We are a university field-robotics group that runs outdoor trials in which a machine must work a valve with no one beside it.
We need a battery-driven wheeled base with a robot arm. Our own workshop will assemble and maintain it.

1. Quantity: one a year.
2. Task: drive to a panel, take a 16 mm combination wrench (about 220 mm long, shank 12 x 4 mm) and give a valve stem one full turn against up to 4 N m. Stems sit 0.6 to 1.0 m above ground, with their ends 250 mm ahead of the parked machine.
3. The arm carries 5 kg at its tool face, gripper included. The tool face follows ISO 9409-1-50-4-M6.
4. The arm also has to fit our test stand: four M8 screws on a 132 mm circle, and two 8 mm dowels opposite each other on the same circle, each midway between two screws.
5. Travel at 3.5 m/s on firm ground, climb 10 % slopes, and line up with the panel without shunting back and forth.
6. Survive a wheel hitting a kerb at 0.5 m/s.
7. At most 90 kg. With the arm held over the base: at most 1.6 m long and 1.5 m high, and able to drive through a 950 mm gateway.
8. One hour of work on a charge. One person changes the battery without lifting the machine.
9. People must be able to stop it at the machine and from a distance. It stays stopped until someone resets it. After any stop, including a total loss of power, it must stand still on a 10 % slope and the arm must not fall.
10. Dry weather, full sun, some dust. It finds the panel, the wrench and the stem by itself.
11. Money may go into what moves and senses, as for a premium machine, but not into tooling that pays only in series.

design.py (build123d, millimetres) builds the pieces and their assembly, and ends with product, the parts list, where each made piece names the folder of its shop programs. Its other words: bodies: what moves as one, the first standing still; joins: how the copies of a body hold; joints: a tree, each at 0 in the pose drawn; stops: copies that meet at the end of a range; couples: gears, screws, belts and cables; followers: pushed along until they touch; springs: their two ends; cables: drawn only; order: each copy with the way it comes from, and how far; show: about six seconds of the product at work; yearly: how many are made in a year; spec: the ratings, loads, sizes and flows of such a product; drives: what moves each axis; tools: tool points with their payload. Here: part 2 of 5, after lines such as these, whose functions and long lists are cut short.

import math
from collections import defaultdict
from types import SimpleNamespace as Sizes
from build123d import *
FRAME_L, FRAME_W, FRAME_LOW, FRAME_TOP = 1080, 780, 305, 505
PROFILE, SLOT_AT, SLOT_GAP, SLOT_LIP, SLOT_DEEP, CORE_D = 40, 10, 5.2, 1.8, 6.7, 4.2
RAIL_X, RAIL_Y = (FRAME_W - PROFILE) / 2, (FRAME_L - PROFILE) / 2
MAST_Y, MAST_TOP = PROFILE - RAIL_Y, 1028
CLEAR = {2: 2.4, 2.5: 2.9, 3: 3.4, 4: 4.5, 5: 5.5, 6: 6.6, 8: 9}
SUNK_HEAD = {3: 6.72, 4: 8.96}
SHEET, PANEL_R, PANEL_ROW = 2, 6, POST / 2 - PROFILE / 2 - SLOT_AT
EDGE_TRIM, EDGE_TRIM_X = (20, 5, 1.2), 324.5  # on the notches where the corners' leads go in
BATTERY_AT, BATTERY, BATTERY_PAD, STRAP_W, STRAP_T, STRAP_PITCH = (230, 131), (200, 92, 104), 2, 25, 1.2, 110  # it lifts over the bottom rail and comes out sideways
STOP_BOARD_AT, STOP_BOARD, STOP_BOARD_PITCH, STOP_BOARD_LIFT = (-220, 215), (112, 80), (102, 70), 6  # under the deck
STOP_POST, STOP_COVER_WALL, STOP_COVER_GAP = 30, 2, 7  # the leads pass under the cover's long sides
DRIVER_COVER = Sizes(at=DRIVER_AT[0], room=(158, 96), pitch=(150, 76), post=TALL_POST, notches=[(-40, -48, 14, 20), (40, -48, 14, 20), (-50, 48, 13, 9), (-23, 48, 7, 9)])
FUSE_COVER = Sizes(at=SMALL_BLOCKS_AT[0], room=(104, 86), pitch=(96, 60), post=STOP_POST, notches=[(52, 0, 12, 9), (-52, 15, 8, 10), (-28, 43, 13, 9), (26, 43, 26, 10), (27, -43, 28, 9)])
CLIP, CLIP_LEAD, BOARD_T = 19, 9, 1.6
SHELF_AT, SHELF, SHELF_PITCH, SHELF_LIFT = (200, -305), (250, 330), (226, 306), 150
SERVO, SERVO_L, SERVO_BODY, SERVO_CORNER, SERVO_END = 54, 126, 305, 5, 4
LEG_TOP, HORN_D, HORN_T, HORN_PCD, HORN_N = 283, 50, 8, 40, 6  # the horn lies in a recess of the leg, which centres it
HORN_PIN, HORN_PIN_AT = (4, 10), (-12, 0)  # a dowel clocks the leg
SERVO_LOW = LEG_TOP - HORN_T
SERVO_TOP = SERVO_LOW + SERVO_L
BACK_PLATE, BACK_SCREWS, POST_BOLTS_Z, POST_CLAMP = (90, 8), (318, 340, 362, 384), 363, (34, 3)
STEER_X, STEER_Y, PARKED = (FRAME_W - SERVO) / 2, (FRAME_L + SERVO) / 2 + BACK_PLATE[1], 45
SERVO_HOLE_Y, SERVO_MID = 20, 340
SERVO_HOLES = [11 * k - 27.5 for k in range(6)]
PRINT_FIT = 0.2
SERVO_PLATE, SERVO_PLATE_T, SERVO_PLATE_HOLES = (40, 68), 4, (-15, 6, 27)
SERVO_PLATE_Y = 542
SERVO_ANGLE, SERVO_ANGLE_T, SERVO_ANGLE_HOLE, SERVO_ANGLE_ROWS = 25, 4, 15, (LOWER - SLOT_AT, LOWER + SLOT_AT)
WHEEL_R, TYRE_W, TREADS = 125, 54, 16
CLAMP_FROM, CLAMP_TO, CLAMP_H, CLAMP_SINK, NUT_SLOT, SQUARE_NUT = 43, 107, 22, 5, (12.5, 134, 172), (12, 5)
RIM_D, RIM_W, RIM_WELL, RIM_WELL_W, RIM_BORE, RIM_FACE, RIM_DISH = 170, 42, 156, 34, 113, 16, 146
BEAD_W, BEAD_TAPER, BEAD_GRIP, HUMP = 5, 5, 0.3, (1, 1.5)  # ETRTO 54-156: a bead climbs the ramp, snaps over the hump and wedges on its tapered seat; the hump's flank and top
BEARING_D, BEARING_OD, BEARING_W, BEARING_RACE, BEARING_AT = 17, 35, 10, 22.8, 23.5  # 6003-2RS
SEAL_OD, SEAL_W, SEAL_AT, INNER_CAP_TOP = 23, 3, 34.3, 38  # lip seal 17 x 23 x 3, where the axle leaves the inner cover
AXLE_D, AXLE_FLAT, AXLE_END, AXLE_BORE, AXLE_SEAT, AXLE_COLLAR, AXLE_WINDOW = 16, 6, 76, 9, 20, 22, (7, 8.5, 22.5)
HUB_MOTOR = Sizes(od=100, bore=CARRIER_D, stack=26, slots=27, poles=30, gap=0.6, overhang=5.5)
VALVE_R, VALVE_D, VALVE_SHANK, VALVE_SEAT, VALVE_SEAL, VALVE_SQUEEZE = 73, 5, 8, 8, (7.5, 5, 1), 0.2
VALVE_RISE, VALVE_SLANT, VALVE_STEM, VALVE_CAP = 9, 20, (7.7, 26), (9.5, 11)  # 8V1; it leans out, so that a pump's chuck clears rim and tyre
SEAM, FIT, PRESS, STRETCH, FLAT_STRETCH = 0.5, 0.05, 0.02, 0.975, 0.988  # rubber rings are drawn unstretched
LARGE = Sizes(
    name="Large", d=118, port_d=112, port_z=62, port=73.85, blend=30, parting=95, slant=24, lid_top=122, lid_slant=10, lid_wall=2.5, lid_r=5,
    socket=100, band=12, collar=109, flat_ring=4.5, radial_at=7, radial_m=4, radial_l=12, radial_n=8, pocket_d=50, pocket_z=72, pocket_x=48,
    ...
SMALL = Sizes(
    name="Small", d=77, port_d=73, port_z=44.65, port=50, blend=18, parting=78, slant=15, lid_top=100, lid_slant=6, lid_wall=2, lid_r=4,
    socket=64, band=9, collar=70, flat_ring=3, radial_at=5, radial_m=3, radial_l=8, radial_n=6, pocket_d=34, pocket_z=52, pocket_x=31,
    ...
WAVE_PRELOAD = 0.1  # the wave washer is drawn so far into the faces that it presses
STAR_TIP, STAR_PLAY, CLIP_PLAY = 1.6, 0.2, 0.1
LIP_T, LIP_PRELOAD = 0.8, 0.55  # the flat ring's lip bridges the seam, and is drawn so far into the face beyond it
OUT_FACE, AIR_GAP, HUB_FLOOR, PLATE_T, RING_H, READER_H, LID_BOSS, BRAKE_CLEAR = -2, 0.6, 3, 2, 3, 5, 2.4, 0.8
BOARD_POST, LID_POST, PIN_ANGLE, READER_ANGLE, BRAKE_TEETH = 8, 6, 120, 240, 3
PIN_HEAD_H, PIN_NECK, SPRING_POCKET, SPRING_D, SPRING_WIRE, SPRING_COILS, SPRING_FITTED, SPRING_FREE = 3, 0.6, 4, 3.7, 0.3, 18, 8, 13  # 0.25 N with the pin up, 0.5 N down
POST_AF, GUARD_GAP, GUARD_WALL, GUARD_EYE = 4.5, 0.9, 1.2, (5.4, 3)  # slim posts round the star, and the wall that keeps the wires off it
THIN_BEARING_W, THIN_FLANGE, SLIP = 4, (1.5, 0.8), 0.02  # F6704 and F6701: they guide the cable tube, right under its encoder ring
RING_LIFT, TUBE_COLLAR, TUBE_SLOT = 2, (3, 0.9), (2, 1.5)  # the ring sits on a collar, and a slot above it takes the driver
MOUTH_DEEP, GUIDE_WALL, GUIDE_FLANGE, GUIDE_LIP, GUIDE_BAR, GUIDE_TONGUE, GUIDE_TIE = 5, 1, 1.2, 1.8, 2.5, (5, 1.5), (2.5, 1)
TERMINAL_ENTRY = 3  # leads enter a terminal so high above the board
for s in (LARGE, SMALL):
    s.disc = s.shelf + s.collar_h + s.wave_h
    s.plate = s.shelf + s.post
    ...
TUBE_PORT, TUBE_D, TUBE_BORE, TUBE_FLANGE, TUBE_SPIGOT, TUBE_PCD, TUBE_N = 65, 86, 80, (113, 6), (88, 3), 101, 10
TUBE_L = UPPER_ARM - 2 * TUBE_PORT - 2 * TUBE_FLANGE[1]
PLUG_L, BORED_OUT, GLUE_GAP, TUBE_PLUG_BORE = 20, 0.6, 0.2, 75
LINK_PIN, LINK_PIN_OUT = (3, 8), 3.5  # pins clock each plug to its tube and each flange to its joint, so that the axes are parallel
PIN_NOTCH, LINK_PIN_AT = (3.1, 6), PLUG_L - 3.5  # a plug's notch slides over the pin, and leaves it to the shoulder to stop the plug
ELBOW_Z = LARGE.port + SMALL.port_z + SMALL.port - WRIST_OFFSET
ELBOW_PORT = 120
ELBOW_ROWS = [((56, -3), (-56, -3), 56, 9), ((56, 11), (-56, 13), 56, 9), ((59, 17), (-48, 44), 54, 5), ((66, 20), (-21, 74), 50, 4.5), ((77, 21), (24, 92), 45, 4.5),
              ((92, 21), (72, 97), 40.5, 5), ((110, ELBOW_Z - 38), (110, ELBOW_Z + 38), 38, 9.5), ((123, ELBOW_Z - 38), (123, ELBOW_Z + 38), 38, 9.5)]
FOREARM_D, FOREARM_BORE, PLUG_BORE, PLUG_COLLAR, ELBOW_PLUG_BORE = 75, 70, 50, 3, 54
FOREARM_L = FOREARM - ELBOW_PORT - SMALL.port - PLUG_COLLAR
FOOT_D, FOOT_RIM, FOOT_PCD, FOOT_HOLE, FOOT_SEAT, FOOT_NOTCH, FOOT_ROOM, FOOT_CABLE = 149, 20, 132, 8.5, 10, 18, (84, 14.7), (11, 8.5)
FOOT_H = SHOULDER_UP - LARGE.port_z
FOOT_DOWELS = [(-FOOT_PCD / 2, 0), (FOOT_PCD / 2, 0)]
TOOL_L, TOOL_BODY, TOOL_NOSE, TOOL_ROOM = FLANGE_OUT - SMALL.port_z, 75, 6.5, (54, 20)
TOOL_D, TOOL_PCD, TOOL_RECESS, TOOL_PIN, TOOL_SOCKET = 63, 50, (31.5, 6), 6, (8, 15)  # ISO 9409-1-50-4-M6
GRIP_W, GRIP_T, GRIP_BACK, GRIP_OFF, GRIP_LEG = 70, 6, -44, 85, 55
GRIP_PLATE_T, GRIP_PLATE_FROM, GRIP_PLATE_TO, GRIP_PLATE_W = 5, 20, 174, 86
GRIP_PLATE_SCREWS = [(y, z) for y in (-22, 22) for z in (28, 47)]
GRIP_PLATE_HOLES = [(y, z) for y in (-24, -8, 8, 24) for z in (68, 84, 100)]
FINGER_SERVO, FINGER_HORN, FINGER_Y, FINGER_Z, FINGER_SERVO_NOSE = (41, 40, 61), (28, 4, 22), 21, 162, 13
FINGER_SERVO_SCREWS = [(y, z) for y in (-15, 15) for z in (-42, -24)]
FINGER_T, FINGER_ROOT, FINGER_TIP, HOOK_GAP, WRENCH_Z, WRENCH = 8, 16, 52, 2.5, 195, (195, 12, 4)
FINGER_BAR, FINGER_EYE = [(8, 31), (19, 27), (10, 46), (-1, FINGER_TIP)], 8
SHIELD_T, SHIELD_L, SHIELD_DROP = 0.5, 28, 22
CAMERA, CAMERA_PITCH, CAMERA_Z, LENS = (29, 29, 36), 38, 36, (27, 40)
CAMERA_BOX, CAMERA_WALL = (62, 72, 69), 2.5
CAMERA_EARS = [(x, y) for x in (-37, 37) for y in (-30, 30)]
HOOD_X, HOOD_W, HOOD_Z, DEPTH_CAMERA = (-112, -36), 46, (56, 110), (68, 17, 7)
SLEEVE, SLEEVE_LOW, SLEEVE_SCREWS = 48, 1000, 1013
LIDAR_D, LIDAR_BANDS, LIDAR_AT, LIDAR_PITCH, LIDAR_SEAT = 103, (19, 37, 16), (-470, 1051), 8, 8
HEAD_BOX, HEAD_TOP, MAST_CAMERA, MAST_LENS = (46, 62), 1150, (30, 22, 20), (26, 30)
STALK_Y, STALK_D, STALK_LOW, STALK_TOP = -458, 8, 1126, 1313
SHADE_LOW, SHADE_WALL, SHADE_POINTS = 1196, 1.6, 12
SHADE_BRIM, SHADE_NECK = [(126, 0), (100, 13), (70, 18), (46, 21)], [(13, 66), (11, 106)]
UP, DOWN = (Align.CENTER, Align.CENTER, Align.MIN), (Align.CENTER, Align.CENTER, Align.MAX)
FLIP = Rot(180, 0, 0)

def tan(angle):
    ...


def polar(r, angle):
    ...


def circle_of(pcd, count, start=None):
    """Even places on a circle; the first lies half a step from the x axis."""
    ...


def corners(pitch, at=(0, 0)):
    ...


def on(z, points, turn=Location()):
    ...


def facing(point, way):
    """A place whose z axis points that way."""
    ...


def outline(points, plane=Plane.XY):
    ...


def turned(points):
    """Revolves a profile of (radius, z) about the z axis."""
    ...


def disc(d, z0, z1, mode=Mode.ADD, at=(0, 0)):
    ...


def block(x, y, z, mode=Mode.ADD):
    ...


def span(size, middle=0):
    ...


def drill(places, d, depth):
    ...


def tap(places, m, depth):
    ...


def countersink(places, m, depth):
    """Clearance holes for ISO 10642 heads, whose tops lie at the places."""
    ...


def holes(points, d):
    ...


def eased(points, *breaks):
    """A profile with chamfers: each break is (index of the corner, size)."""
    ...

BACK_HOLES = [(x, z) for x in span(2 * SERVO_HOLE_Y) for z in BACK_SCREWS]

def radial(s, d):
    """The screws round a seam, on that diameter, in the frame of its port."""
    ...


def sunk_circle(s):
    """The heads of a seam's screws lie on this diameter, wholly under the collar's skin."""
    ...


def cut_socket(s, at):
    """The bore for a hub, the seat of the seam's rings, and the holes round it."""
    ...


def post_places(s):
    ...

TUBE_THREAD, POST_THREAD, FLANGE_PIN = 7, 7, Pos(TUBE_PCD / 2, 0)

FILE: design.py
def output_seat(s):
    """From the rim of the recess for a reducer's output in to the thread of the cable tube."""
    return [((s.out_d + FIT) / 2, 0), ((s.out_d + FIT) / 2, OUT_FACE), (s.tube_thread[0] / 2, OUT_FACE)]


def hub_profile(s):
    r = (s.socket - FIT) / 2
    return eased([(s.tube_thread[0] / 2, -s.band), (r, -s.band), (r, 0), *output_seat(s)], (1, 0.5), (3, 0.5))


def radial_thread(s):
    return s.radial_l - (sunk_circle(s) - s.socket) / 2 + 1.2


def make_hub(s):
    with BuildPart() as hub:
        turned(hub_profile(s))
        screws = on(-s.band, circle_of(s.out_pcd, s.gear_n), FLIP)
        drill(screws, CLEAR[s.gear_m], s.band)
        drill(screws, 2 * s.gear_m, s.out_sink)
        tap(radial(s, s.socket), s.radial_m, radial_thread(s))
    return hub.part


def make_large_hub():
    return make_hub(LARGE)


def make_small_hub():
    return make_hub(SMALL)


def rotor_hub_profile(s):
    low, collar, clip, top = s.in_end - 2.5, s.shelf + s.collar_h, s.disc + s.disc_t, s.ring + RING_H
    seat, journal, bore = (s.rotor_bore - FIT) / 2, (s.journal - FIT) / 2, s.shaft_bore / 2 - 0.3
    return eased([((s.in_d + FIT) / 2, low), (seat, low), (seat, s.shelf), (s.collar_d / 2, s.shelf), (s.collar_d / 2, collar), (journal, collar), (journal, clip - CLIP_PLAY), (s.groove / 2, clip - CLIP_PLAY), (s.groove / 2, clip + s.clip_t),
                  (journal, clip + s.clip_t), (journal, s.ring), ((s.ring_bore - FIT) / 2, s.ring), ((s.ring_bore - FIT) / 2, top), (s.cup / 2, top), (s.cup / 2, s.in_end + HUB_FLOOR), (bore, s.in_end + HUB_FLOOR),
                  (bore, s.in_end), ((s.in_d + FIT) / 2, s.in_end)], (0, 0.3), (1, 0.4), (12, 0.3))


def make_rotor_hub(s):
    with BuildPart() as hub:
        turned(rotor_hub_profile(s))
        drill(on(s.in_end + HUB_FLOOR, circle_of(s.in_pcd, 4)), s.in_m + 0.2, HUB_FLOOR)
    return hub.part


def make_large_rotor_hub():
    return make_rotor_hub(LARGE)


def make_small_rotor_hub():
    return make_rotor_hub(SMALL)


def make_ring(od, bore, length):
    with BuildPart() as ring:
        disc(od, 0, length)
        disc(bore, 0, length, Mode.SUBTRACT)
    return ring.part


def cable_tube_profile(s):
    r, bore, thread, relief = (s.tube[0] - SLIP) / 2, s.tube[1] / 2, s.tube_thread[0] / 2, s.tube_relief[0] / 2
    neck, collar, under = OUT_FACE - s.tube_relief[1], (s.tube[0] + TUBE_COLLAR[0]) / 2, s.out_ring - TUBE_COLLAR[1]
    return eased([(bore, -s.band), (thread, -s.band), (thread, neck), (relief, neck), (relief, OUT_FACE), (r, OUT_FACE), (r, under), (collar, under), (collar, s.out_ring), (r, s.out_ring),
                  (r, s.tube_top), (bore, s.tube_top)], (1, 0.5), (10, 0.3))


def make_cable_tube(s):
    """It is screwed into the output, and comes out upward with its encoder ring."""
    with BuildPart() as tube:
        turned(cable_tube_profile(s))
        drill([Pos(0, 0, s.tube_top)], s.tube_mouth, MOUTH_DEEP)
        with Locations((0, 0, s.tube_top - MOUTH_DEEP)):
            Cone(s.tube[1] / 2, s.tube[1] / 2 + 0.4, 0.4, align=DOWN, mode=Mode.SUBTRACT)
        block(span(s.tube[0] + 1), span(TUBE_SLOT[0]), (s.tube_top - TUBE_SLOT[1], s.tube_top), Mode.SUBTRACT)
    return tube.part


def make_large_cable_tube():
    return make_cable_tube(LARGE)


def make_small_cable_tube():
    return make_cable_tube(SMALL)


def guide_clamp(s):
    """Where the leads are tied: x of the guide's bar, their width and middle in y, and the level of their top."""
    return -s.board_bore / 2 - 1.5 - GUIDE_BAR, 3 * s.terminal, s.terminal / 5, TERMINAL_ENTRY + s.wire / 2


def make_cable_guide(s):
    """It lies on the drive board, whose top is z = 0."""
    bore, seat, low, (x, wide, y, high) = s.tube[1] / 2 - BUSH_WALL, (s.board_bore - PRINT_FIT) / 2, s.tube_top - s.top - MOUTH_DEEP + 1, guide_clamp(s)
    (tongue, thick), rim = GUIDE_TONGUE, -x - GUIDE_BAR
    with BuildPart() as guide:
        turned(eased([(0, low), (bore + GUIDE_WALL, low), (bore + GUIDE_WALL, -BOARD_T), (seat, -BOARD_T), (seat, 0), (rim, 0), (rim, GUIDE_FLANGE), (0, GUIDE_FLANGE)], (3, 0.3)))
        block((x, -bore), span(wide + 2 * thick, y), (0, GUIDE_FLANGE))
        disc(2 * bore, low, GUIDE_FLANGE, Mode.SUBTRACT)
        fillet([e for e in guide.edges().filter_by(GeomType.CIRCLE) if e.radius < bore + 0.1 and e.arc_center.Z > 0], GUIDE_LIP)
        chamfer([e for e in guide.edges().filter_by(GeomType.CIRCLE) if e.radius < bore + 0.1 and e.arc_center.Z < low + 0.1], 0.3)
        block((x, x + GUIDE_BAR - 0.5), span(wide + 2 * thick, y), (GUIDE_FLANGE, high + thick))
        block((x, x + GUIDE_BAR), span(wide, y), (GUIDE_FLANGE, high), Mode.SUBTRACT)
        block((x - tongue, x), span(wide, y), (high, high + thick))
        block((x - tongue, x - tongue + 1), span(wide, y), (high, high + thick + 1))  # the tie can't slip over this nib
    return guide.part


def make_large_cable_guide():
    return make_cable_guide(LARGE)


def make_small_cable_guide():
    return make_cable_guide(SMALL)


def make_lead_tie(s):
    return make_loop(guide_clamp(s)[1], s.wire + GUIDE_TONGUE[1], *GUIDE_TIE)


def make_brake_disc(s):
    (at_arm, outside, inside), bore, step = s.star_ring, (s.journal + STAR_PLAY) / 2, 360 / BRAKE_TEETH
    arms = [PIN_ANGLE + (k + 0.5) * step for k in range(BRAKE_TEETH)]
    with BuildPart() as star:
        with BuildSketch() as sketch:
            with BuildLine():
                for a in arms:
                    ThreePointArc(polar(at_arm, a), polar(outside, a + step / 2), polar(at_arm, a + step))
            make_face()
            with PolarLocations(0, BRAKE_TEETH, arms[0]):
                add(outline([(at_arm - 1, -s.star_root / 2), (s.tip_r, -STAR_TIP / 2), (s.tip_r, STAR_TIP / 2), (at_arm - 1, s.star_root / 2)]))
            fillet([v for v in sketch.vertices() if math.hypot(v.X, v.Y) < s.tip_r - 1], s.star_r)
            with BuildLine():
                for a in arms:
                    ThreePointArc(polar(bore, a - s.star_pad), polar(bore, a), polar(bore, a + s.star_pad))
                    ThreePointArc(polar(bore, a + s.star_pad), polar(inside, a + step / 2), polar(bore, a + step - s.star_pad))
            make_face(mode=Mode.SUBTRACT)
        extrude(amount=s.disc_t)
    return star.part


def make_large_brake_disc():
    return make_brake_disc(LARGE)


def make_small_brake_disc():
    return make_brake_disc(SMALL)


def brake_pin_profile(s, stock=0):
    r, tip = (s.pin_d - FIT) / 2 + stock, -PIN_HEAD_H - s.pin_l
    return eased([(0, tip), (r, tip), (r, -PIN_HEAD_H), (s.pin_head / 2, -PIN_HEAD_H), (s.pin_head / 2, 0), (0, 0)], (1, 0.1 + stock), (2, PIN_NECK), (4, 0.3))


def make_pin(s):
    with BuildPart() as pin:
        turned(brake_pin_profile(s))
    return pin.part


def make_large_brake_pin():
    return make_pin(LARGE)


def make_brake_pin():
    return make_pin(SMALL)


def make_wire_guard(s):
    """It stands on the housing's shelf, with an eye round two of the posts."""
    bore, (eye, eye_h), eyes = 2 * (s.tip_r + GUARD_GAP), GUARD_EYE, [polar(s.post_r, a) for a in span(2 * s.posts[0])]
    with BuildPart() as guard:
        disc(bore + 2 * GUARD_WALL, 0, s.post)
        disc(bore, 0, s.post, Mode.SUBTRACT)
        add(extrude(outline([(0, 0), *[polar(2 * s.d, a) for a in span(2 * s.posts[0])]]), s.post, mode=Mode.PRIVATE), mode=Mode.INTERSECT)
        for x, y in eyes:
            disc(eye + 4 * GUARD_WALL, 0, s.post - eye_h, Mode.SUBTRACT, (x, y))
            disc(eye + 2 * GUARD_WALL, s.post - eye_h, s.post, at=(x, y))
        drill(on(s.post, eyes), eye, eye_h)
        block((0, s.d), span(8 * s.terminal), (0, s.overhang + 1), Mode.SUBTRACT)  # the phase wires pass under it
    return guard.part


def make_large_wire_guard():
    return make_wire_guard(LARGE)


def make_small_wire_guard():
    return make_wire_guard(SMALL)


def make_brake_spring():
    return make_ring(SPRING_D, SPRING_D - 2 * SPRING_WIRE, SPRING_FITTED)


READER, READER_PITCH, SOLENOID_NOSE, CABLE_NOTCH, READER_NOTCH = (9, 16), 11, 6, 11, (7, 16)


def reader_place(s):
    return Rot(0, 0, READER_ANGLE) * Pos(s.ring_d / 2 + AIR_GAP + READER[0] / 2, 0, 0)


def reader_holes(s):
    return [tuple((reader_place(s) * Pos(0, y, 0)).position)[:2] for y in span(READER_PITCH)]


def stack_outline(s, bore):
    """The outline that encoder plate and drive board share, with notches for the leads."""
    with BuildSketch() as sketch:
        Circle(s.plate_d / 2)
        with Locations((s.plate_d / 2, 0)):
            RectangleRounded(2 * CABLE_NOTCH, round(8 * s.terminal) + 2, 2, mode=Mode.SUBTRACT)
        with Locations(Rot(0, 0, READER_ANGLE) * Pos(s.plate_d / 2, 0)):
            RectangleRounded(2 * READER_NOTCH[0], READER_NOTCH[1], 2, mode=Mode.SUBTRACT)
        holes([(0, 0)], bore)
        holes(post_places(s), 3.2)
    return sketch.sketch


def make_encoder_plate(s):
    with BuildPart() as plate:
        with BuildSketch():
            add(stack_outline(s, s.bearing_od - PRESS))
            holes(reader_holes(s), CLEAR[2])
            holes([polar(s.pin_r, PIN_ANGLE)], SOLENOID_NOSE)
        extrude(amount=PLATE_T)
    return plate.part


def make_large_encoder_plate():
    return make_encoder_plate(LARGE)


def make_small_encoder_plate():
    return make_encoder_plate(SMALL)


def make_drive_board(s):
    with BuildPart() as board:
        with BuildSketch():
            add(stack_outline(s, s.board_bore))
            with Locations(Rot(0, 0, PIN_ANGLE) * Pos(s.pin_r + 5, 0)):  # the solenoid stands here
                SlotCenterToCenter(10, s.solenoid[0] + 2, mode=Mode.SUBTRACT)
        extrude(amount=BOARD_T)
    return board.part


def make_large_drive_board():
    return make_drive_board(LARGE)


def make_small_drive_board():
    return make_drive_board(SMALL)


def make_stop_board():
    with BuildPart() as board:
        with BuildSketch():
            RectangleRounded(*STOP_BOARD, 3)
            holes(corners(STOP_BOARD_PITCH), 3.2)
        extrude(amount=BOARD_T)
    return board.part


def make_hood(room, high, screws, notches):
    """A cover that hangs on posts of that length. Each notch is two spans and a height."""
    wall = STOP_COVER_WALL
    with BuildPart() as cover:
        with BuildSketch():
            RectangleRounded(*[size + 2 * wall for size in room], 3 + wall)
        extrude(amount=high + wall)
        with BuildSketch():
            RectangleRounded(*room, 3)
        extrude(amount=high, mode=Mode.SUBTRACT)
        for x, y, height in notches:
            block(x, y, (0, height), Mode.SUBTRACT)
        drill(on(high + wall, screws), CLEAR[3], wall)
    return cover.part


def make_stop_cover():
    return make_hood([size + 1 for size in STOP_BOARD], STOP_POST, corners(STOP_BOARD_PITCH), [(span(STOP_BOARD_PITCH[0] - 8), span(2 * STOP_BOARD[1]), STOP_COVER_GAP)])


def make_unit_cover(c):
    return make_hood(c.room, c.post, corners(c.pitch)[::3], [(span(wide, x), span(wide, y), high) for x, y, wide, high in c.notches])


def make_driver_cover():
    return make_unit_cover(DRIVER_COVER)


def make_fuse_cover():
    return make_unit_cover(FUSE_COVER)


# Arm links
def foot_profile():
    s, low = LARGE, -FOOT_H
    return eased([(FOOT_ROOM[0] / 2, low), (FOOT_D / 2, low), (FOOT_D / 2, low + FOOT_RIM), (s.d / 2, low + FOOT_RIM), (s.d / 2, -s.flat_ring), (s.collar / 2, -s.flat_ring), (s.collar / 2, 0), *output_seat(s),
                  (s.tube_thread[0] / 2, low + FOOT_ROOM[1]), (FOOT_ROOM[0] / 2, low + FOOT_ROOM[1])], (2, 1.5), (7, 0.5))


FOOT_EXIT, DOWEL_DEEP, DOWEL_SEAT, DOWEL_SLOT = facing((0, -FOOT_D / 2, FOOT_CABLE[1] - FOOT_H), (0, -1, 0)), 9, 8.03, 2


def make_foot():
    with BuildPart() as foot:
        turned(foot_profile())
        with BuildSketch(Plane.XY.offset(FOOT_SEAT - FOOT_H)):
            with PolarLocations(FOOT_PCD / 2 + 10, 4, 45):
                SlotCenterToCenter(20, FOOT_NOTCH)
        extrude(amount=FOOT_H, mode=Mode.SUBTRACT)
        drill(on(0, circle_of(FOOT_PCD, 4)), FOOT_HOLE, FOOT_H)
        drill(on(0, circle_of(LARGE.out_pcd, LARGE.gear_n)), CLEAR[4], FOOT_H)
        drill(on(-FOOT_H, FOOT_DOWELS[:1], FLIP), DOWEL_SEAT, DOWEL_DEEP)
        with BuildSketch(Plane.XY.offset(-FOOT_H)):  # the second dowel only clocks the foot
            with Locations(FOOT_DOWELS[1]):
                SlotCenterToCenter(DOWEL_SLOT, DOWEL_SEAT)
        extrude(amount=DOWEL_DEEP, mode=Mode.SUBTRACT)
        drill([FOOT_EXIT], FOOT_CABLE[0], FOOT_D / 2 - 30)
    return foot.part


def tube_pins(d, length):
    return [facing((d / 2, 0, z), (1, 0, 0)) for z in (LINK_PIN_AT, length - LINK_PIN_AT)]


def plug_d(bore):
    return bore + BORED_OUT - GLUE_GAP


def pin_notch(end):
    """In the rim of a plug that ends at that place."""
    with Locations(end):
        Box(LARGE.d / 2, *PIN_NOTCH, align=(Align.MIN, Align.CENTER, Align.MAX), mode=Mode.SUBTRACT)


def link_tube_profile(d, bore, length):
    seat = (bore + BORED_OUT) / 2
    end = eased([(bore / 2, PLUG_L + 1), (seat, PLUG_L + 1), (seat, 0), (d / 2, 0)], (2, 0.5))
    return end + [(r, length - z) for r, z in end[::-1]]


def make_link_tube(d, bore, length):
    with BuildPart() as tube:
        turned(link_tube_profile(d, bore, length))
        drill(tube_pins(d, length), LINK_PIN[0] - PRESS, LINK_PIN[1])
    return tube.part


def make_upper_arm_tube():
    return make_link_tube(TUBE_D, TUBE_BORE, TUBE_L)


def tube_flange_profile():
    spigot, plug, (rim, thick), top = TUBE_SPIGOT[0] / 2 - FIT, plug_d(TUBE_BORE) / 2, TUBE_FLANGE, TUBE_FLANGE[1] + PLUG_L
    return eased([(TUBE_PLUG_BORE / 2, -TUBE_SPIGOT[1]), (spigot, -TUBE_SPIGOT[1]), (spigot, 0), (rim / 2, 0), (rim / 2, thick), (plug, thick), (plug, top), (TUBE_PLUG_BORE / 2, top)], (1, 0.5), (6, 0.5))


FLANGE_SCREWS = on(TUBE_FLANGE[1], circle_of(TUBE_PCD, TUBE_N))


def make_tube_flange():
    with BuildPart() as flange:
        turned(tube_flange_profile())
        drill(FLANGE_SCREWS, CLEAR[4], TUBE_FLANGE[1])
        drill([FLANGE_PIN * FLIP], LINK_PIN[0] + SLIP, LINK_PIN_OUT + 0.5)
        pin_notch(Pos(0, 0, TUBE_FLANGE[1] + PLUG_L))
    return flange.part


ELBOW_OUT = Pos(ELBOW_PORT, 0, ELBOW_Z) * Rot(0, 90, 0)


def elbow_body(hollow=False, past=0):
    """The elbow's skin, or the room inside it; past lengthens both ends."""
    wires = []
    for k, (inner, outer, width, wall) in enumerate(ELBOW_ROWS):
        a, b, less = Vector(inner[0], 0, inner[1]), Vector(outer[0], 0, outer[1]), wall * hollow
        across = (a - b).normalized()
        plane = Plane((a + b) / 2, across, across.cross(Vector(0, 1, 0))).offset(past * ((k == len(ELBOW_ROWS) - 1) - (k == 0)))
        u, v = plane.x_dir * ((a - b).length / 2 - less), plane.y_dir * (width - less)
        wires.append(Wire([Edge.make_spline([plane.origin + p * x + q * y for x, y in circle_of(2, 24, 0)[:7]], [q * (math.pi / 12), p * (-math.pi / 12)], parameters=list(range(7)), scale=False)
                           for p, q in ((u, v), (v, -u), (-u, -v), (-v, u))]))
    return Solid.make_loft(wires)


def make_elbow():
    with BuildPart() as elbow:
        add(elbow_body())
        block((-LARGE.d, ELBOW_PORT), span(2 * LARGE.d), (0, 2 * LARGE.d), Mode.INTERSECT)
        add(elbow_body(True), mode=Mode.SUBTRACT)
        cut_socket(LARGE, FLIP)
        with BuildSketch(Plane(ELBOW_OUT)):  # the forearm's tube is glued straight onto this plug
            Circle(plug_d(FOREARM_BORE) / 2)
            holes([(0, 0)], ELBOW_PLUG_BORE)
        extrude(amount=PLUG_L)
        pin_notch(ELBOW_OUT * Pos(0, 0, PLUG_L))
    return elbow.part


def make_forearm_tube():
    return make_link_tube(FOREARM_D, FOREARM_BORE, FOREARM_L)


def tube_end_profile():
    spigot, shoulder, plug, top = (SMALL.socket - FIT) / 2, SMALL.collar / 2 - 0.5, plug_d(FOREARM_BORE) / 2, PLUG_COLLAR + PLUG_L
    return eased([(PLUG_BORE / 2, 0.3 - SMALL.band), (spigot, 0.3 - SMALL.band), (spigot, 0), (shoulder, 0), (shoulder, SEAM), (FOREARM_D / 2, SEAM), (FOREARM_D / 2, PLUG_COLLAR), (plug, PLUG_COLLAR), (plug, top), (plug - 2.5, top),
                  (plug - 2.5, PLUG_COLLAR), (PLUG_BORE / 2, PLUG_COLLAR)], (1, 0.5), (8, 0.5))


def make_tube_end():
    with BuildPart() as end:
        turned(tube_end_profile())
        drill(radial(SMALL, SMALL.socket), SMALL.radial_m, (SMALL.socket - PLUG_BORE) / 2 + 1)
        pin_notch(Pos(0, 0, PLUG_COLLAR + PLUG_L))
    return end.part


def tool_flange_profile():
    s, nose = SMALL, TOOL_L - TOOL_NOSE
    return eased([(s.socket / 2, 0), (s.collar / 2, 0), (s.collar / 2, s.band), (TOOL_BODY / 2, s.band), (TOOL_BODY / 2, nose), (TOOL_D / 2, nose), (TOOL_D / 2, TOOL_L), (TOOL_RECESS[0] / 2, TOOL_L),
                  (TOOL_RECESS[0] / 2, TOOL_L - TOOL_RECESS[1]), (0, TOOL_L - TOOL_RECESS[1]), (0, TOOL_ROOM[1]), (TOOL_ROOM[0] / 2, TOOL_ROOM[1]), (TOOL_ROOM[0] / 2, s.band), (s.socket / 2, s.band)],
                 (0, 0.5), (4, 3), (6, 0.5), (7, 0.5))


TOOL_SOCKET_AT, TOOL_THREAD = facing((-TOOL_BODY / 2, 0, TOOL_SOCKET[1]), (-1, 0, 0)), 12
TOOL_CONVERTER = (22, 30, 8)


def make_tool_flange():
    with BuildPart() as flange:
        turned(tool_flange_profile())
        countersink([FLIP * p for p in radial(SMALL, sunk_circle(SMALL))], SMALL.radial_m, 4)
        tap(on(TOOL_L, circle_of(TOOL_PCD, 4)), 6, TOOL_THREAD)
        drill(on(TOOL_L, [(TOOL_PCD / 2, 0)]), TOOL_PIN, 7)
        drill([TOOL_SOCKET_AT], TOOL_SOCKET[0], 12)
    return flange.part


# Gripper
GRIP_FACE = GRIP_OFF - GRIP_T
SERVO_FACE = GRIP_FACE + FINGER_SERVO[0]
GRIP_UNDER = GRIP_FACE - GRIP_PLATE_T


def across(x, points, way=1):
    """Places on a face of the gripper that looks along x."""
    return [facing((x, y, z), (way, 0, 0)) for y, z in points]


def make_gripper_angle():
    with BuildPart() as angle:
        block((GRIP_BACK, GRIP_OFF), span(GRIP_W), (0, GRIP_T))
        block((GRIP_FACE, GRIP_OFF), span(GRIP_W), (0, GRIP_LEG))
        drill(on(GRIP_T, circle_of(TOOL_PCD, 4)), CLEAR[6], GRIP_T)
        drill(on(GRIP_T, [(TOOL_PCD / 2, 0)]), TOOL_PIN - PRESS, GRIP_T)
        drill(on(GRIP_T, CAMERA_EARS), 3, GRIP_T)
        drill(across(GRIP_OFF, GRIP_PLATE_SCREWS), CLEAR[4], GRIP_T)
    return angle.part


FINGER_AXES = [(side * FINGER_Y, FINGER_Z) for side in (-1, 1)]
FINGER_SERVO_HOLES = [(y0 + y, z0 + z) for y0, z0 in FINGER_AXES for y, z in FINGER_SERVO_SCREWS]


def make_gripper_plate():
    half = [(GRIP_W / 2, GRIP_PLATE_FROM), (GRIP_W / 2, 92), (GRIP_PLATE_W / 2, 112), (GRIP_PLATE_W / 2, GRIP_PLATE_TO - 26), (FINGER_Y + 9, GRIP_PLATE_TO)]
    with BuildPart() as plate:
        with BuildSketch() as sketch:
            add(outline(half + [(-x, y) for x, y in half[::-1]]))
            fillet(sketch.vertices(), 4)
            holes(GRIP_PLATE_SCREWS + FINGER_AXES, 4)
            holes(GRIP_PLATE_HOLES, 5)
            holes(FINGER_SERVO_HOLES, CLEAR[2.5])
        extrude(amount=GRIP_PLATE_T)
    return plate.part


FINGER_LOW, FINGER_HIGH = GRIP_UNDER - 1 - FINGER_T, SERVO_FACE + FINGER_HORN[1]


def make_right_finger():
    """About its pivot: x runs outward, y forward, z along the pivot."""
    apex, lip, notch = (WRENCH[1] + WRENCH[2]) / 2 - FINGER_Y, HOOK_GAP - FINGER_Y, WRENCH_Z - FINGER_Z
    groove = [(lip, notch - (apex - lip)), (apex, notch), (lip, notch + apex - lip)]  # a V of 90 degrees seats the shank on both of its corners
    claw = [(-14, 7), (lip, notch - 9), *groove, (lip, notch + 9), *FINGER_BAR[:0:-1], (15, 4)]
    with BuildPart() as finger:
        with BuildSketch(Plane.XY.offset(FINGER_LOW), Plane.XY.offset(FINGER_HIGH)):
            Circle(FINGER_ROOT)
            add(outline(claw[::-1]))
        extrude(amount=FINGER_T)
        extrude(outline(FINGER_BAR, Plane.XY.offset(FINGER_LOW)), FINGER_HIGH - FINGER_LOW, dir=(0, 0, 1))
        drill(on(FINGER_LOW + FINGER_T, [(0, 0)]), 5.3, FINGER_T)
        drill(on(FINGER_HIGH + FINGER_T, circle_of(FINGER_HORN[2], 4)), CLEAR[2.5], FINGER_T)
        drill(on(FINGER_HIGH + FINGER_T, circle_of(FINGER_HORN[2], 4)), 5, FINGER_T - 4.5)
        drill(on(FINGER_HIGH + FINGER_T, circle_of(FINGER_HORN[2], 4, 0)), CLEAR[2.5], FINGER_T)  # spare holes
        drill(on(FINGER_HIGH + FINGER_T, [(0, 0)]), FINGER_EYE, FINGER_T)
    return finger.part


def make_left_finger():
    with BuildPart() as finger:
        add(make_right_finger())
        mirror(about=Plane.YZ, mode=Mode.REPLACE)
    return finger.part


SHIELD_W = 2 * FINGER_Y + FINGER_SERVO[1] + 0.6


def make_servo_shield():
    with BuildPart() as shield:
        with BuildSketch(Plane.XZ):
            RectangleRounded(SHIELD_W + 2 * SHIELD_T, 2 * SHIELD_DROP, 2 * SHIELD_T)
            RectangleRounded(SHIELD_W, 2 * (SHIELD_DROP - SHIELD_T), SHIELD_T, mode=Mode.SUBTRACT)
            split(bisect_by=Plane.XZ, keep=Keep.BOTTOM)
        extrude(amount=SHIELD_L / 2, both=True)
    return shield.part


CAMERA_SCREWS = [facing((0, side * CAMERA_BOX[1] / 2, CAMERA_Z + z), (0, side, 0)) for side in (-1, 1) for z in (8, 28)]


def make_camera_housing():
    top, wall = GRIP_T + CAMERA_BOX[2], CAMERA_WALL
    with BuildPart() as housing:
        with BuildSketch(Plane.XY.offset(GRIP_T)):
            RectangleRounded(*CAMERA_BOX[:2], 8)
        extrude(amount=CAMERA_BOX[2])
        fillet(housing.faces().sort_by(Axis.Z)[-1].edges(), 2.5)
        with BuildSketch(Plane.XY.offset(GRIP_T)):
            with Locations(*[(0, y) for y in span(60)]):
                SlotOverall(85, 10)
        extrude(amount=4)
        with BuildSketch(Plane.XY.offset(HOOD_Z[0])):  # sun hood of the depth camera
            with Locations((sum(HOOD_X) / 2, 0)):
                RectangleRounded(HOOD_X[1] - HOOD_X[0], HOOD_W, 5)
        extrude(amount=HOOD_Z[1] - HOOD_Z[0])
        block((HOOD_X[1] - 1, wall - CAMERA_BOX[0] / 2), span(HOOD_W - 10), (HOOD_Z[0], top - 4))
        with BuildSketch(Plane.XY.offset(HOOD_Z[0] + wall)):
            with Locations((sum(HOOD_X) / 2, 0)):
                RectangleRounded(HOOD_X[1] - HOOD_X[0] - 2 * wall, HOOD_W - 2 * wall, 2.5)
        extrude(amount=HOOD_Z[1], mode=Mode.SUBTRACT)
        with BuildSketch(Plane.XY.offset(GRIP_T)):
            RectangleRounded(CAMERA_BOX[0] - 2 * wall, CAMERA_BOX[1] - 2 * wall, 5.5)
        extrude(amount=CAMERA_BOX[2] - wall, mode=Mode.SUBTRACT)
        drill(on(top, [(0, y) for y in span(CAMERA_PITCH)]), LENS[0] + 1, wall)
        drill(on(GRIP_T + 4, CAMERA_EARS), CLEAR[3], 4)
        drill(CAMERA_SCREWS, CLEAR[3], wall)
        block(span(CAMERA_BOX[0] + 2), span(16), (GRIP_T, GRIP_T + 22), Mode.SUBTRACT)  # cable ways
        drill(on(HOOD_Z[0] + wall, [(HOOD_X[1] - 12, 14.5)]), 8, wall)
    return housing.part


# Mast head
LIDAR = Pos(0, *LIDAR_AT) * Rot(-LIDAR_PITCH, 0, 0)
LIDAR_TOP = LIDAR * Pos(0, 0, sum(LIDAR_BANDS))
SLEEVE_HOLES = [facing((side * SLEEVE / 2, MAST_Y + y, SLEEVE_SCREWS), (side, 0, 0)) for side in (-1, 1) for y in span(2 * SLOT_AT)]
HUB_AT = Pos(0, MAST_Y - SLEEVE / 2 - 12, SLEEVE_LOW + 24) * Rot(28, 0, 0)


def make_lidar_mount():
    with BuildPart() as mount:
        with BuildSketch(Plane.XY.offset(MAST_TOP - 2)) as sleeve:
            with Locations((0, MAST_Y)):
                RectangleRounded(SLEEVE, SLEEVE, 3)
        with BuildSketch(Plane(LIDAR).offset(-4)):
            Circle(LIDAR_D / 2)
        loft()
        extrude(sleeve.sketch, SLEEVE_LOW - MAST_TOP + 2)
        with Locations(LIDAR):
            Cylinder(LIDAR_D / 2, 4, align=DOWN)
        with Locations(HUB_AT * Pos(0, 10, 4)):  # seat of the mast's junction box
            Box(30, 20, 32)
        block(span(PROFILE + 0.4), span(PROFILE + 0.4, MAST_Y), (SLEEVE_LOW - 1, MAST_TOP), Mode.SUBTRACT)
        drill(SLEEVE_HOLES, CLEAR[5], 5)
        drill([LIDAR], 6.8, LIDAR_SEAT)
        drill([LIDAR * Pos(0, 0, -LIDAR_SEAT)], 12, 22)
    return mount.part


MAST_CAMERA_LEAD, ANTENNA_LEAD = -9, 6
MAST_CAMERA_AT = Pos(0, STALK_Y + HEAD_BOX[1] / 2, HEAD_TOP - 15) * Rot(-90, 0, 0)

def make_head_box():
    with BuildPart() as box:
        with BuildSketch(Plane.XY.offset(HEAD_TOP)):
            with Locations((0, STALK_Y)):
                RectangleRounded(*HEAD_BOX, 3)
        extrude(amount=-45)
        split(bisect_by=Plane(LIDAR_TOP), keep=Keep.TOP)
        drill(on(HEAD_TOP, [(0, STALK_Y)]), STALK_D + 0.2, HEAD_TOP - STALK_LOW)
        drill([MAST_CAMERA_AT * Pos(MAST_CAMERA_LEAD, 0, 0)], 6, HEAD_BOX[1])
        with Locations(MAST_CAMERA_AT):
            Box(MAST_CAMERA[0] + 0.4, MAST_CAMERA[1] + 0.4, MAST_CAMERA[2], align=DOWN, mode=Mode.SUBTRACT)
    return box.part


def make_stalk():
    with BuildPart() as stalk:
        disc(STALK_D, 0, STALK_TOP - STALK_LOW)
    return stalk.part


def make_sunshade():
    under, bore, neck_z = [(r, z - SHADE_WALL) for r, z in SHADE_BRIM], STALK_D / 2 + 0.1, SHADE_NECK[0][1]
    with BuildPart() as shade:
        with BuildSketch(Plane.XZ):
            with BuildLine():
                Spline(*SHADE_BRIM)
                Polyline(SHADE_BRIM[-1], *SHADE_NECK, (bore, SHADE_NECK[1][1]), (bore, neck_z + 10), (under[-1][0] - 1, under[-1][1]), under[-1])
                Spline(*under)
                Line(under[0], SHADE_BRIM[0])
            make_face()
        revolve(axis=Axis.Z)
        with BuildSketch(Plane.XY.offset(-5)):  # the brim has straight edges between its points
            RegularPolygon(SHADE_BRIM[0][0] - 1, SHADE_POINTS)
        extrude(amount=150, mode=Mode.INTERSECT)
        block((0, ANTENNA_LEAD + 2), span(3.4), (0, SHADE_NECK[1][1]), Mode.SUBTRACT)  # the antenna's lead runs beside the stalk
    return shade.part


# Standard parts
CAP_HEAD = {2: (3.8, 1.5), 2.5: (4.5, 2), 3: (5.5, 2.5), 4: (7, 3), 5: (8.5, 4), 6: (10, 5), 6.35: (9.5, 4.76), 8: (13, 6)}  # head, key
BUTTON_HEAD = {3: (5.7, 1.65, 2), 4: (7.6, 2.2, 2.5), 5: (9.5, 2.75, 3)}  # head, height, key
NUT = {4: (7, 3.2), 6: (8, 2), 8: (13, 6.8)}  # across flats, height; the M6 is a panel nut, whose corners clear a wrist's bore by 0.9
SLOT_NUT, SLOT_NUT_ENDS, SLOT_NUT_BALL = (8, 3.7, 4.8, 0.8), (-4, 7.5), 2.6  # width, thickness, and the width and height of its rib
ARM_CABLE, BUSH_WALL = 8, 0.6


def hexagon(af, z0, z1, mode=Mode.ADD):
    with BuildSketch(Plane.XY.offset(z0)) as sketch:
        RegularPolygon(af / 2, 6, major_radius=False, rotation=30)
    extrude(sketch.sketch, z1 - z0, mode=mode)


def screw_heads(places, d, high):
    """The heads of a bought unit's own screws."""
    with Locations(*places):
        Cylinder(d / 2, high, align=UP)
    drill([at * Pos(0, 0, high) for at in places], 0.45 * d, 0.7 * high)


def make_screw(kind, m, length):
    with BuildPart() as screw:
        if kind == "Cap":
            (head, key), top = CAP_HEAD[m], m
            rim = [(m / 2, 0), (head / 2, 0), (head / 2, top)]
        elif kind == "Button":
            head, top, key = BUTTON_HEAD[m]
            rim = [(m / 2, 0), (head / 2, 0), (head / 2, 0.3 * top), (0.62 * key, top)]
        else:
            top, key = 0, BUTTON_HEAD[m][2]
            rim = [(m / 2, (m - SUNK_HEAD[m]) / 2), (SUNK_HEAD[m] / 2, 0)]
        turned([(0, -length), (m / 2, -length), *rim, (0, top)])
        hexagon(key, top - 0.35 * m, top, Mode.SUBTRACT)
    return screw.part


def make_nut(m):
    with BuildPart() as nut:
        hexagon(NUT[m][0], 0, NUT[m][1])
        disc(m, 0, NUT[m][1], Mode.SUBTRACT)
    return nut.part


def make_square_nut():
    with BuildPart() as nut:
        Box(SQUARE_NUT[0], SQUARE_NUT[0], SQUARE_NUT[1], align=UP)
        disc(5, 0, SQUARE_NUT[1], Mode.SUBTRACT)
    return nut.part


def make_slot_nut():
    (w, t, neck, rib), (near, far) = SLOT_NUT, SLOT_NUT_ENDS
    half = [(neck / 2, rib), (neck / 2, 0), (w / 2, 0), (w / 2, 1.3 - t), (w / 2 - 1.3, -t)]
    with BuildPart() as nut:
        extrude(outline(half + [(-y, z) for y, z in half[::-1]], Plane.YZ.offset(near)), far - near, dir=(1, 0, 0))
        with Locations((far - 2, 0, SLOT_LIP - SLOT_DEEP)):  # the sprung ball presses on the slot's floor, and keeps the nut where it was put
            Cone(0.4, SLOT_NUT_BALL / 2, SLOT_DEEP - SLOT_LIP - t, align=UP)
        drill([Pos(0, 0, rib)], 5, t + rib)
    return nut.part


def standoff_depth(length):
    return min(6.5, length - 1.5)


def make_standoff(length, af=5.5):
    with BuildPart() as standoff:
        hexagon(af, 0, length)
        disc(3, -6, 0)
        drill([Pos(0, 0, length)], 3, standoff_depth(length))
    return standoff.part


def make_spacer():
    with BuildPart() as spacer:
        hexagon(10, 0, SHELF_LIFT)
        drill([FLIP, Pos(0, 0, SHELF_LIFT)], 5, 10)
    return spacer.part


def make_dowel(d, length):
    with BuildPart() as dowel:
        disc(d, 0, length)
        chamfer(dowel.edges().filter_by(GeomType.CIRCLE), min(0.6, d / 10))
    return dowel.part


def make_shoulder_screw():
    with BuildPart() as screw:
        turned([(0, -4), (2, -4), (2, 0), (2.5, 0), (2.5, 10), (4.5, 10), (4.5, 14), (0, 14)])
        hexagon(2.5, 12, 14, Mode.SUBTRACT)
    return screw.part


def make_circlip(s):
    with BuildPart() as clip:
        with BuildSketch():
            with Locations((0, 0.3)):
                Circle(s.groove / 2 + s.clip_w - 0.3)
            holes([(0, 0)], s.groove)
            with Locations((0, -s.journal / 2)):
                Rectangle(3.6, s.journal / 2, mode=Mode.SUBTRACT)
        extrude(amount=s.clip_t)
    return clip.part


GUSSET, GUSSET_W, GUSSET_T, GUSSET_HOLE = 38, 18, 4, 30


def make_gusset():
    with BuildPart() as gusset:
        extrude(outline([(0, 0), (GUSSET, 0), (GUSSET, GUSSET_T), (GUSSET_T, GUSSET), (0, GUSSET)]), GUSSET_W / 2, both=True)
        block((GUSSET_T, GUSSET), (GUSSET_T, GUSSET), span(GUSSET_W - 5), Mode.SUBTRACT)
        drill([facing((GUSSET_HOLE, GUSSET_T, 0), (0, 1, 0)), facing((GUSSET_T, GUSSET_HOLE, 0), (1, 0, 0))], CLEAR[5], GUSSET_T)
    return gusset.part


def make_bush(hole, bore, length, lip):
    """A rubber bush that guards a cable from the edge of that hole."""
    r = hole / STRETCH / 2
    with BuildPart() as bush:
        turned([(bore / 2, -length), (r, -length), (r, 0), (r + 1.2, 0), (r + 0.5, lip), (bore / 2, lip)])
    return bush.part


def make_o_ring(bore, cord):
    with BuildPart() as ring:
        Torus((bore + cord) / 2, cord / 2)
    return ring.part


def make_shaft_seal():
    r, od = BEARING_D / 2, SEAL_OD / 2 + 0.1
    with BuildPart() as seal:
        turned([(od, 0), (od, SEAL_W), (r + 1, SEAL_W), (r + 0.8, SEAL_W - 1), (r, 0.7), (r + 0.7, 0.2), (r + 1.6, SEAL_W - 1), (od - 1, SEAL_W - 1), (od - 1, 0)])
    return seal.part


def make_edge_trim():
    length, high, wall = EDGE_TRIM
    with BuildPart() as trim:
        block(span(length), (-wall, high), (-wall, SHEET + wall))
        block(span(length), (0, high), (0, SHEET), Mode.SUBTRACT)
    return trim.part


def make_window_grommet():
    wide, low, high = AXLE_WINDOW
    with BuildPart() as grommet:
        with BuildSketch(Plane.YZ.offset(AXLE_COLLAR / 2 + 0.5)):
            with Locations((0, (low + high) / 2)):
                SlotOverall(high - low, wide, rotation=90)
                SlotOverall(high - low - 1.6, wide - 1.6, rotation=90, mode=Mode.SUBTRACT)
        extrude(amount=-4)
    return grommet.part


def make_cable_clip():
    with BuildPart() as clip:
        Box(CLIP, CLIP, 1.5, align=UP)
        with BuildSketch(Plane.XZ):
            with Locations((0, CLIP_LEAD)):
                Circle(CLIP_LEAD / 2 + 1.2)
            Rectangle(5, CLIP_LEAD, align=(Align.CENTER, Align.MIN))
            holes([(0, CLIP_LEAD)], CLIP_LEAD)
        extrude(amount=4, both=True)
    return clip.part


def make_flat_ring(s):
    r, bore, lip = s.port_d / 2 + 0.2, FLAT_STRETCH * s.collar / 2, s.flat_ring + SEAM + LIP_PRELOAD
    with BuildPart() as ring:
        turned([(bore, 0), (r, 0), (r, lip), (r - LIP_T, lip), (bore, s.flat_ring - 0.5)])
    return ring.part


def make_tie(rounds, width, t=1.2, tail=0):
    """A band drawn round circles of (x, y, radius); its tail stands off the last one."""
    with BuildPart() as tie:
        with BuildSketch():
            for grow, mode in ((t, Mode.ADD), (0, Mode.SUBTRACT)):
                points = sorted((x + u, y + v) for x, y, r in rounds for u, v in circle_of(2 * (r + grow) / math.cos(math.pi / 36), 36))
                add(outline(hull(points) + hull(points[::-1])), mode=mode)
            if tail:
                x, y, r = rounds[-1]
                with Locations((x + r + t / 2 + tail / 2, y)):
                    Rectangle(tail, t)
        extrude(amount=width / 2, both=True)
    return tie.part


def hull(points):
    chain = []
    for p in points:
        while len(chain) > 1 and (chain[-1][0] - chain[-2][0]) * (p[1] - chain[-2][1]) - (chain[-1][1] - chain[-2][1]) * (p[0] - chain[-2][0]) < 1e-6:
            chain.pop()
        chain.append(p)
    return chain[:-1]


def make_loop(w, h, width, t):
    with BuildPart() as loop:
        with BuildSketch():
            RectangleRounded(w + 2 * t, h + 2 * t, t)
            Rectangle(w, h, mode=Mode.SUBTRACT)
        extrude(amount=width / 2, both=True)
    return loop.part


# Units of the corners
LASHING_Z, RATCHET, RATCHET_Y, LASHING_SPARE = 361, (50, 36, 18), 555, (34, 10)


def lashing_way():
    """Round the post, the servo and the heads of their screws."""
    side, inner, front, heads = FRAME_W / 2, STEER_X - SERVO / 2, STEER_Y + SERVO / 2, FRAME_W / 2 + SERVO_PLATE_T + 3
    back, bolts, screws = RAIL_Y - PROFILE / 2, RAIL_Y - PROFILE / 2 - POST_CLAMP[1] - 5, inner - SERVO_ANGLE_T - 3
    return [(side - PROFILE, back), (side - PROFILE + 5, bolts), (side - 5, bolts), (side, back), (heads, SERVO_PLATE_Y - SERVO_PLATE[0] / 2), (heads, RATCHET_Y + RATCHET[0] / 2), (side, front - SERVO_CORNER),
            (side - SERVO_CORNER, front), (inner + SERVO_CORNER, front), (inner, front - SERVO_CORNER), (screws, FRAME_L / 2 + SERVO_ANGLE), (screws, FRAME_L / 2)]


def make_lashing_strap():
    with BuildPart() as strap:
        with BuildSketch():
            offset(outline(lashing_way()), STRAP_T, kind=Kind.INTERSECTION)
            add(outline(lashing_way()), mode=Mode.SUBTRACT)
        extrude(amount=STRAP_W / 2, both=True)
    return strap.part


def make_ratchet():
    length, wide, high = RATCHET
    with BuildPart() as ratchet:
        with BuildSketch(Plane.XZ):
            with Locations((0, high / 2)):
                RectangleRounded(length, high, 5)
        extrude(amount=wide / 2, both=True)
        block(span(length), span(wide - 5), (2, high), Mode.SUBTRACT)
        with Locations(*[Pos(x, 0, z) * Rot(90, 0, 0) for x, z in ((-4, high / 2), (length / 2 - 6, high - 5))]):  # spindle and handle
            Cylinder(3, wide + 4)
    return ratchet.part


def make_strap_roll():
    with BuildPart() as roll:
        with Locations(Pos(-4, 0, RATCHET[2] / 2) * Rot(90, 0, 0)):
            Cylinder(RATCHET[2] / 2 - 2, STRAP_W)
            Cylinder(3, STRAP_W, mode=Mode.SUBTRACT)
    return roll.part


def make_strap_spare():
    """The strap's free end, rolled up."""
    with BuildPart() as spare:
        Cylinder(LASHING_SPARE[0] / 2, STRAP_W)
        Cylinder(LASHING_SPARE[1] / 2, STRAP_W, mode=Mode.SUBTRACT)
    return spare.part


SERVO_PLUGS, SERVO_PLUG_Y, SERVO_PLUG_TOP = span(18), 11, SERVO_TOP + 6
SERVO_THREADS = [facing((side * SERVO / 2, SERVO_HOLE_Y, SERVO_MID + z), (side, 0, 0)) for side in (-1, 1) for z in SERVO_HOLES]
SERVO_BACK_THREADS = [facing((x, SERVO / 2, z), (0, 1, 0)) for x, z in BACK_HOLES]
SERVO_NOSE = LEG_TOP + 1


def make_steering_servo():
    with BuildPart() as case:
        block(span(SERVO), span(SERVO), (SERVO_BODY, SERVO_TOP))
        chamfer(case.edges().filter_by(Axis.Z), SERVO_CORNER)
        for low in (SERVO_NOSE, SERVO_BODY, SERVO_TOP - SERVO_END):  # the gear's flange, and the end plates
            block(span(SERVO), span(SERVO), (low, low + SERVO_END))
        disc(SERVO - 1, SERVO_NOSE, SERVO_BODY)
        block(span(38), span(18, SERVO_PLUG_Y), (SERVO_TOP, SERVO_TOP + 2))  # sockets for power and bus, with their plugs
        for x in SERVO_PLUGS:
            block(span(13, x), span(10, SERVO_PLUG_Y), (SERVO_TOP, SERVO_PLUG_TOP))
        screw_heads(on(SERVO_TOP, corners((SERVO - 9, SERVO - 9))), 5.5, 2)
        drill(on(SERVO_NOSE + SERVO_END, corners((SERVO - 9, SERVO - 9))), 3, SERVO_END)
        disc(30.4, SERVO_NOSE, SERVO_NOSE + 15, Mode.SUBTRACT)
        drill(SERVO_THREADS + SERVO_BACK_THREADS, 3, 7)
        drill([Pos(0, -2 * SERVO_HOLE_Y) * at for at in SERVO_THREADS], 2.5, 5)  # the outer rows stay empty
        drill([facing((0, -SERVO / 2, SERVO_TOP - 37), (0, -1, 0))], 4, 1)  # status lamp
    return case.part


def make_steering_horn():
    with BuildPart() as horn:
        disc(HORN_D, SERVO_LOW, SERVO_NOSE - 0.3)
        disc(30, SERVO_LOW, SERVO_NOSE + 14.7)
        drill(on(SERVO_LOW, circle_of(HORN_PCD, HORN_N), FLIP), 4, 7)
        drill(on(SERVO_LOW, [HORN_PIN_AT], FLIP), HORN_PIN[0] + FIT, HORN_PIN[1] / 2)
    return horn.part


def make_tyre():  # tubeless: its beads seal on the rim's seats
    bead, side, rim = (RIM_WELL - BEAD_GRIP) / 2, TYRE_W / 2, RIM_WELL_W / 2
    with BuildPart() as tyre:
        with BuildSketch(Plane.XZ):
            with BuildLine():
                for k in (-1, 1):
                    Polyline((RIM_D / 2 + 0.3, k * rim), (bead, k * rim), (bead - BEAD_W * tan(BEAD_TAPER), k * (rim - BEAD_W)), (RIM_D / 2 + 2, k * (rim - BEAD_W)))
                    ThreePointArc((RIM_D / 2 + 0.3, k * rim), (102, k * side), (118, k * 19))
                    ThreePointArc((RIM_D / 2 + 2, k * (rim - BEAD_W)), (102, k * (side - 4)), (115, k * 16))
                ThreePointArc((118, 19), (WHEEL_R, 0), (118, -19))
                ThreePointArc((115, 16), (WHEEL_R - 5, 0), (115, -16))
            make_face()
        revolve(axis=Axis.Z)
        for slant in (-1, 1):  # a zigzag groove runs round each shoulder
            with Locations(*[Rot(0, 0, (n + 0.125 + (slant + 1) / 4) * 360 / TREADS) * Pos(WHEEL_R - 1.2, 0, k * 11) * Rot(0, -k * 21, 0) * Rot(k * slant * 52, 0, 0) for n in range(TREADS) for k in (-1, 1)]):
                Box(7.6, 2.2, 29, mode=Mode.SUBTRACT)
    return tyre.part


VALVE_BEND = Pos(0, 0, VALVE_RISE) * Rot(0, 90 - VALVE_SLANT, 0)


def make_valve():
    with BuildPart() as valve:
        disc(VALVE_D, -VALVE_SHANK, 0)
        disc(VALVE_SEAL[0], 0, VALVE_RISE + 4)
        with Locations(VALVE_BEND):
            Cylinder(3, VALVE_STEM[1], align=UP)
        with Locations(VALVE_BEND * Pos(0, 0, VALVE_STEM[1])):
            Cylinder(VALVE_STEM[0] / 2, 12, align=DOWN)
    return valve.part


def make_valve_cap():
    d, length = VALVE_CAP
    with BuildPart() as cap:
        disc(d, 3 - length, 3)
        chamfer(cap.edges().sort_by(Axis.Z)[-1], 1.5)
        disc(VALVE_STEM[0], 3 - length, 0, Mode.SUBTRACT)
    return cap.part


def slot_bars(slots, r0, r1, width):
    with BuildSketch() as sketch:
        with PolarLocations((r0 + r1) / 2, slots):
            Rectangle(r1 - r0, width)
    return sketch.sketch


def make_stack(od, bore, length, slots, r0, r1, width):
    with BuildPart() as stack:
        disc(od, 0, length)
        disc(bore, 0, length, Mode.SUBTRACT)
        extrude(slot_bars(slots, r0, r1, width), length, mode=Mode.SUBTRACT)
    return stack.part


def make_windings(length, overhang, slots, r0, r1, width):
    with BuildPart() as windings:
        for low in (-overhang, length):
            disc(2 * r1 + 1.2, low, low + overhang)
            disc(2 * r0 - 1, low, low + overhang, Mode.SUBTRACT)
        extrude(slot_bars(slots, r0, r1, width), length)
    return windings.part


def make_hub_stack():
    m = HUB_MOTOR
    return make_stack(m.od, m.bore, m.stack, m.slots, 35, m.od / 2 + 1, 4.6)


def make_hub_windings():
    return make_windings(HUB_MOTOR.stack, HUB_MOTOR.overhang, HUB_MOTOR.slots, 35.1, 45.5, 4.4)


def make_hall_board():
    m = HUB_MOTOR
    with BuildPart() as board:
        with BuildSketch(Plane.XY.offset(m.stack + m.overhang)):
            SlotArc(CenterArc((0, 0), 43.5, -44, 88), 10)
        extrude(amount=1.2)
        with Locations(*[Rot(0, 0, k * 3 * 360 / m.slots) * Pos(47.4, 0, m.stack - 4) for k in (-1, 0, 1)]):  # the sensors hang three slots apart: 120 electrical degrees
            Box(1.5, 4, m.overhang + 4, align=UP)
    return board.part


def make_magnet_ring():
    m = HUB_MOTOR
    with BuildPart() as ring:
        disc(RIM_BORE, 0, m.stack)
        disc(m.od + 2 * m.gap, 0, m.stack, Mode.SUBTRACT)
        extrude(slot_bars(m.poles, m.od / 2, m.od / 2 + 3, 0.8), m.stack, mode=Mode.SUBTRACT)
    return ring.part


# Units of the arm's joints
def motor_slots(s):
    return 18, s.motor_gap / 2 + 1.2, s.motor_d / 2 - s.rim - 0.7, s.motor_gap / 12


def make_motor_stack(s):
    return make_stack(s.motor_d, s.motor_gap, s.stack, *motor_slots(s))


def make_motor_windings(s):
    return make_windings(s.stack, s.overhang, *motor_slots(s))


def make_motor_rotor(s):
    return make_ring(s.motor_gap - 2 * AIR_GAP, s.rotor_bore, s.stack)


def make_wave_washer(s):
    swing = (s.wave_h - s.wave_t) / 2 + WAVE_PRELOAD
    rims = [Edge.make_spline([(*polar(d / 2, a), swing * (1 + math.cos(math.radians(s.waves * a))) - WAVE_PRELOAD) for a in range(0, 360, 5)], periodic=True) for d in (s.journal + 0.3, s.wave_d)]
    with BuildPart() as washer:
        extrude(Face.make_surface_from_curves(*rims), s.wave_t, dir=(0, 0, 1))
    return washer.part


def thin_race(s):
    return (s.tube[0] + s.bearing_od) / 2


def make_thin_inner_ring(s):
    return make_ring(thin_race(s) - 0.2, s.tube[0], THIN_BEARING_W)


def make_thin_outer_ring(s):
    with BuildPart() as ring:
        disc(s.bearing_od, 0, THIN_BEARING_W)
        disc(s.bearing_od + THIN_FLANGE[0], THIN_BEARING_W - THIN_FLANGE[1], THIN_BEARING_W)
        disc(thin_race(s) + 0.2, 0, THIN_BEARING_W, Mode.SUBTRACT)
    return ring.part


OUTPUT_TOP, OUTPUT_THREAD = 15, 6.5


def make_reducer_housing(s):
    with BuildPart() as case:
        disc(s.body_d, 1, s.seat + s.body_l)
        chamfer(case.edges().filter_by(GeomType.CIRCLE), 0.8)
        disc(s.flange_d, s.seat - s.flange_t, s.seat)
        drill(on(s.seat, circle_of(s.flange_pcd, s.gear_n)), CLEAR[s.gear_m], s.flange_t)
        disc(s.out_d + 0.6, 0, OUTPUT_TOP + 0.3, Mode.SUBTRACT)  # the output turns in here, on its crossed rollers
        disc(s.shaft_d + 0.6, 0, s.in_end, Mode.SUBTRACT)
    return case.part


def make_reducer_output(s):
    with BuildPart() as output:
        disc(s.out_d, OUT_FACE, OUTPUT_TOP)
        chamfer(output.edges().filter_by(GeomType.CIRCLE), 0.5)
        drill(on(OUT_FACE, circle_of(s.out_pcd, s.gear_n), FLIP), s.gear_m, OUTPUT_THREAD)
        disc(s.shaft_d + 0.6, OUT_FACE, OUTPUT_TOP, Mode.SUBTRACT)
    return output.part


def make_reducer_input(s):
    with BuildPart() as shaft:
        disc(s.shaft_d, 0, s.in_end)
        disc(s.in_d, s.seat + s.body_l + 0.4, s.in_end)
        drill(on(s.in_end, circle_of(s.in_pcd, 4)), s.in_m, 5.6)
        disc(s.shaft_bore, 0, s.in_end, Mode.SUBTRACT)
    return shaft.part


PLUNGER_D, ARMATURE_D, ARMATURE, BRAKE_STROKE, NOSE_L, SOLENOID_OHMS = 3, 6, (2, 10), 2.5, 6, 16


def make_solenoid(s):
    with BuildPart() as solenoid:
        disc(s.solenoid[0], 0, s.solenoid[1])
        disc(SOLENOID_NOSE, -NOSE_L, 0)
        disc(PLUNGER_D + 0.1, -NOSE_L, ARMATURE[0], Mode.SUBTRACT)
        disc(ARMATURE_D + 0.1, ARMATURE[0], ARMATURE[1] + BRAKE_STROKE, Mode.SUBTRACT)
    return solenoid.part


def make_plunger(s):
    """Drawn switched on: it holds the brake pin under the disc."""
    with BuildPart() as plunger:
        disc(ARMATURE_D, *ARMATURE)
        disc(PLUNGER_D, s.pin_top - s.plate - PLATE_T, ARMATURE[0])
    return plunger.part


def make_reader(hole):
    with BuildPart() as reader:
        Box(*READER, READER_H, align=UP)
        drill(on(READER_H, [(0, y) for y in span(READER_PITCH)]), hole, READER_H)
    return reader.part
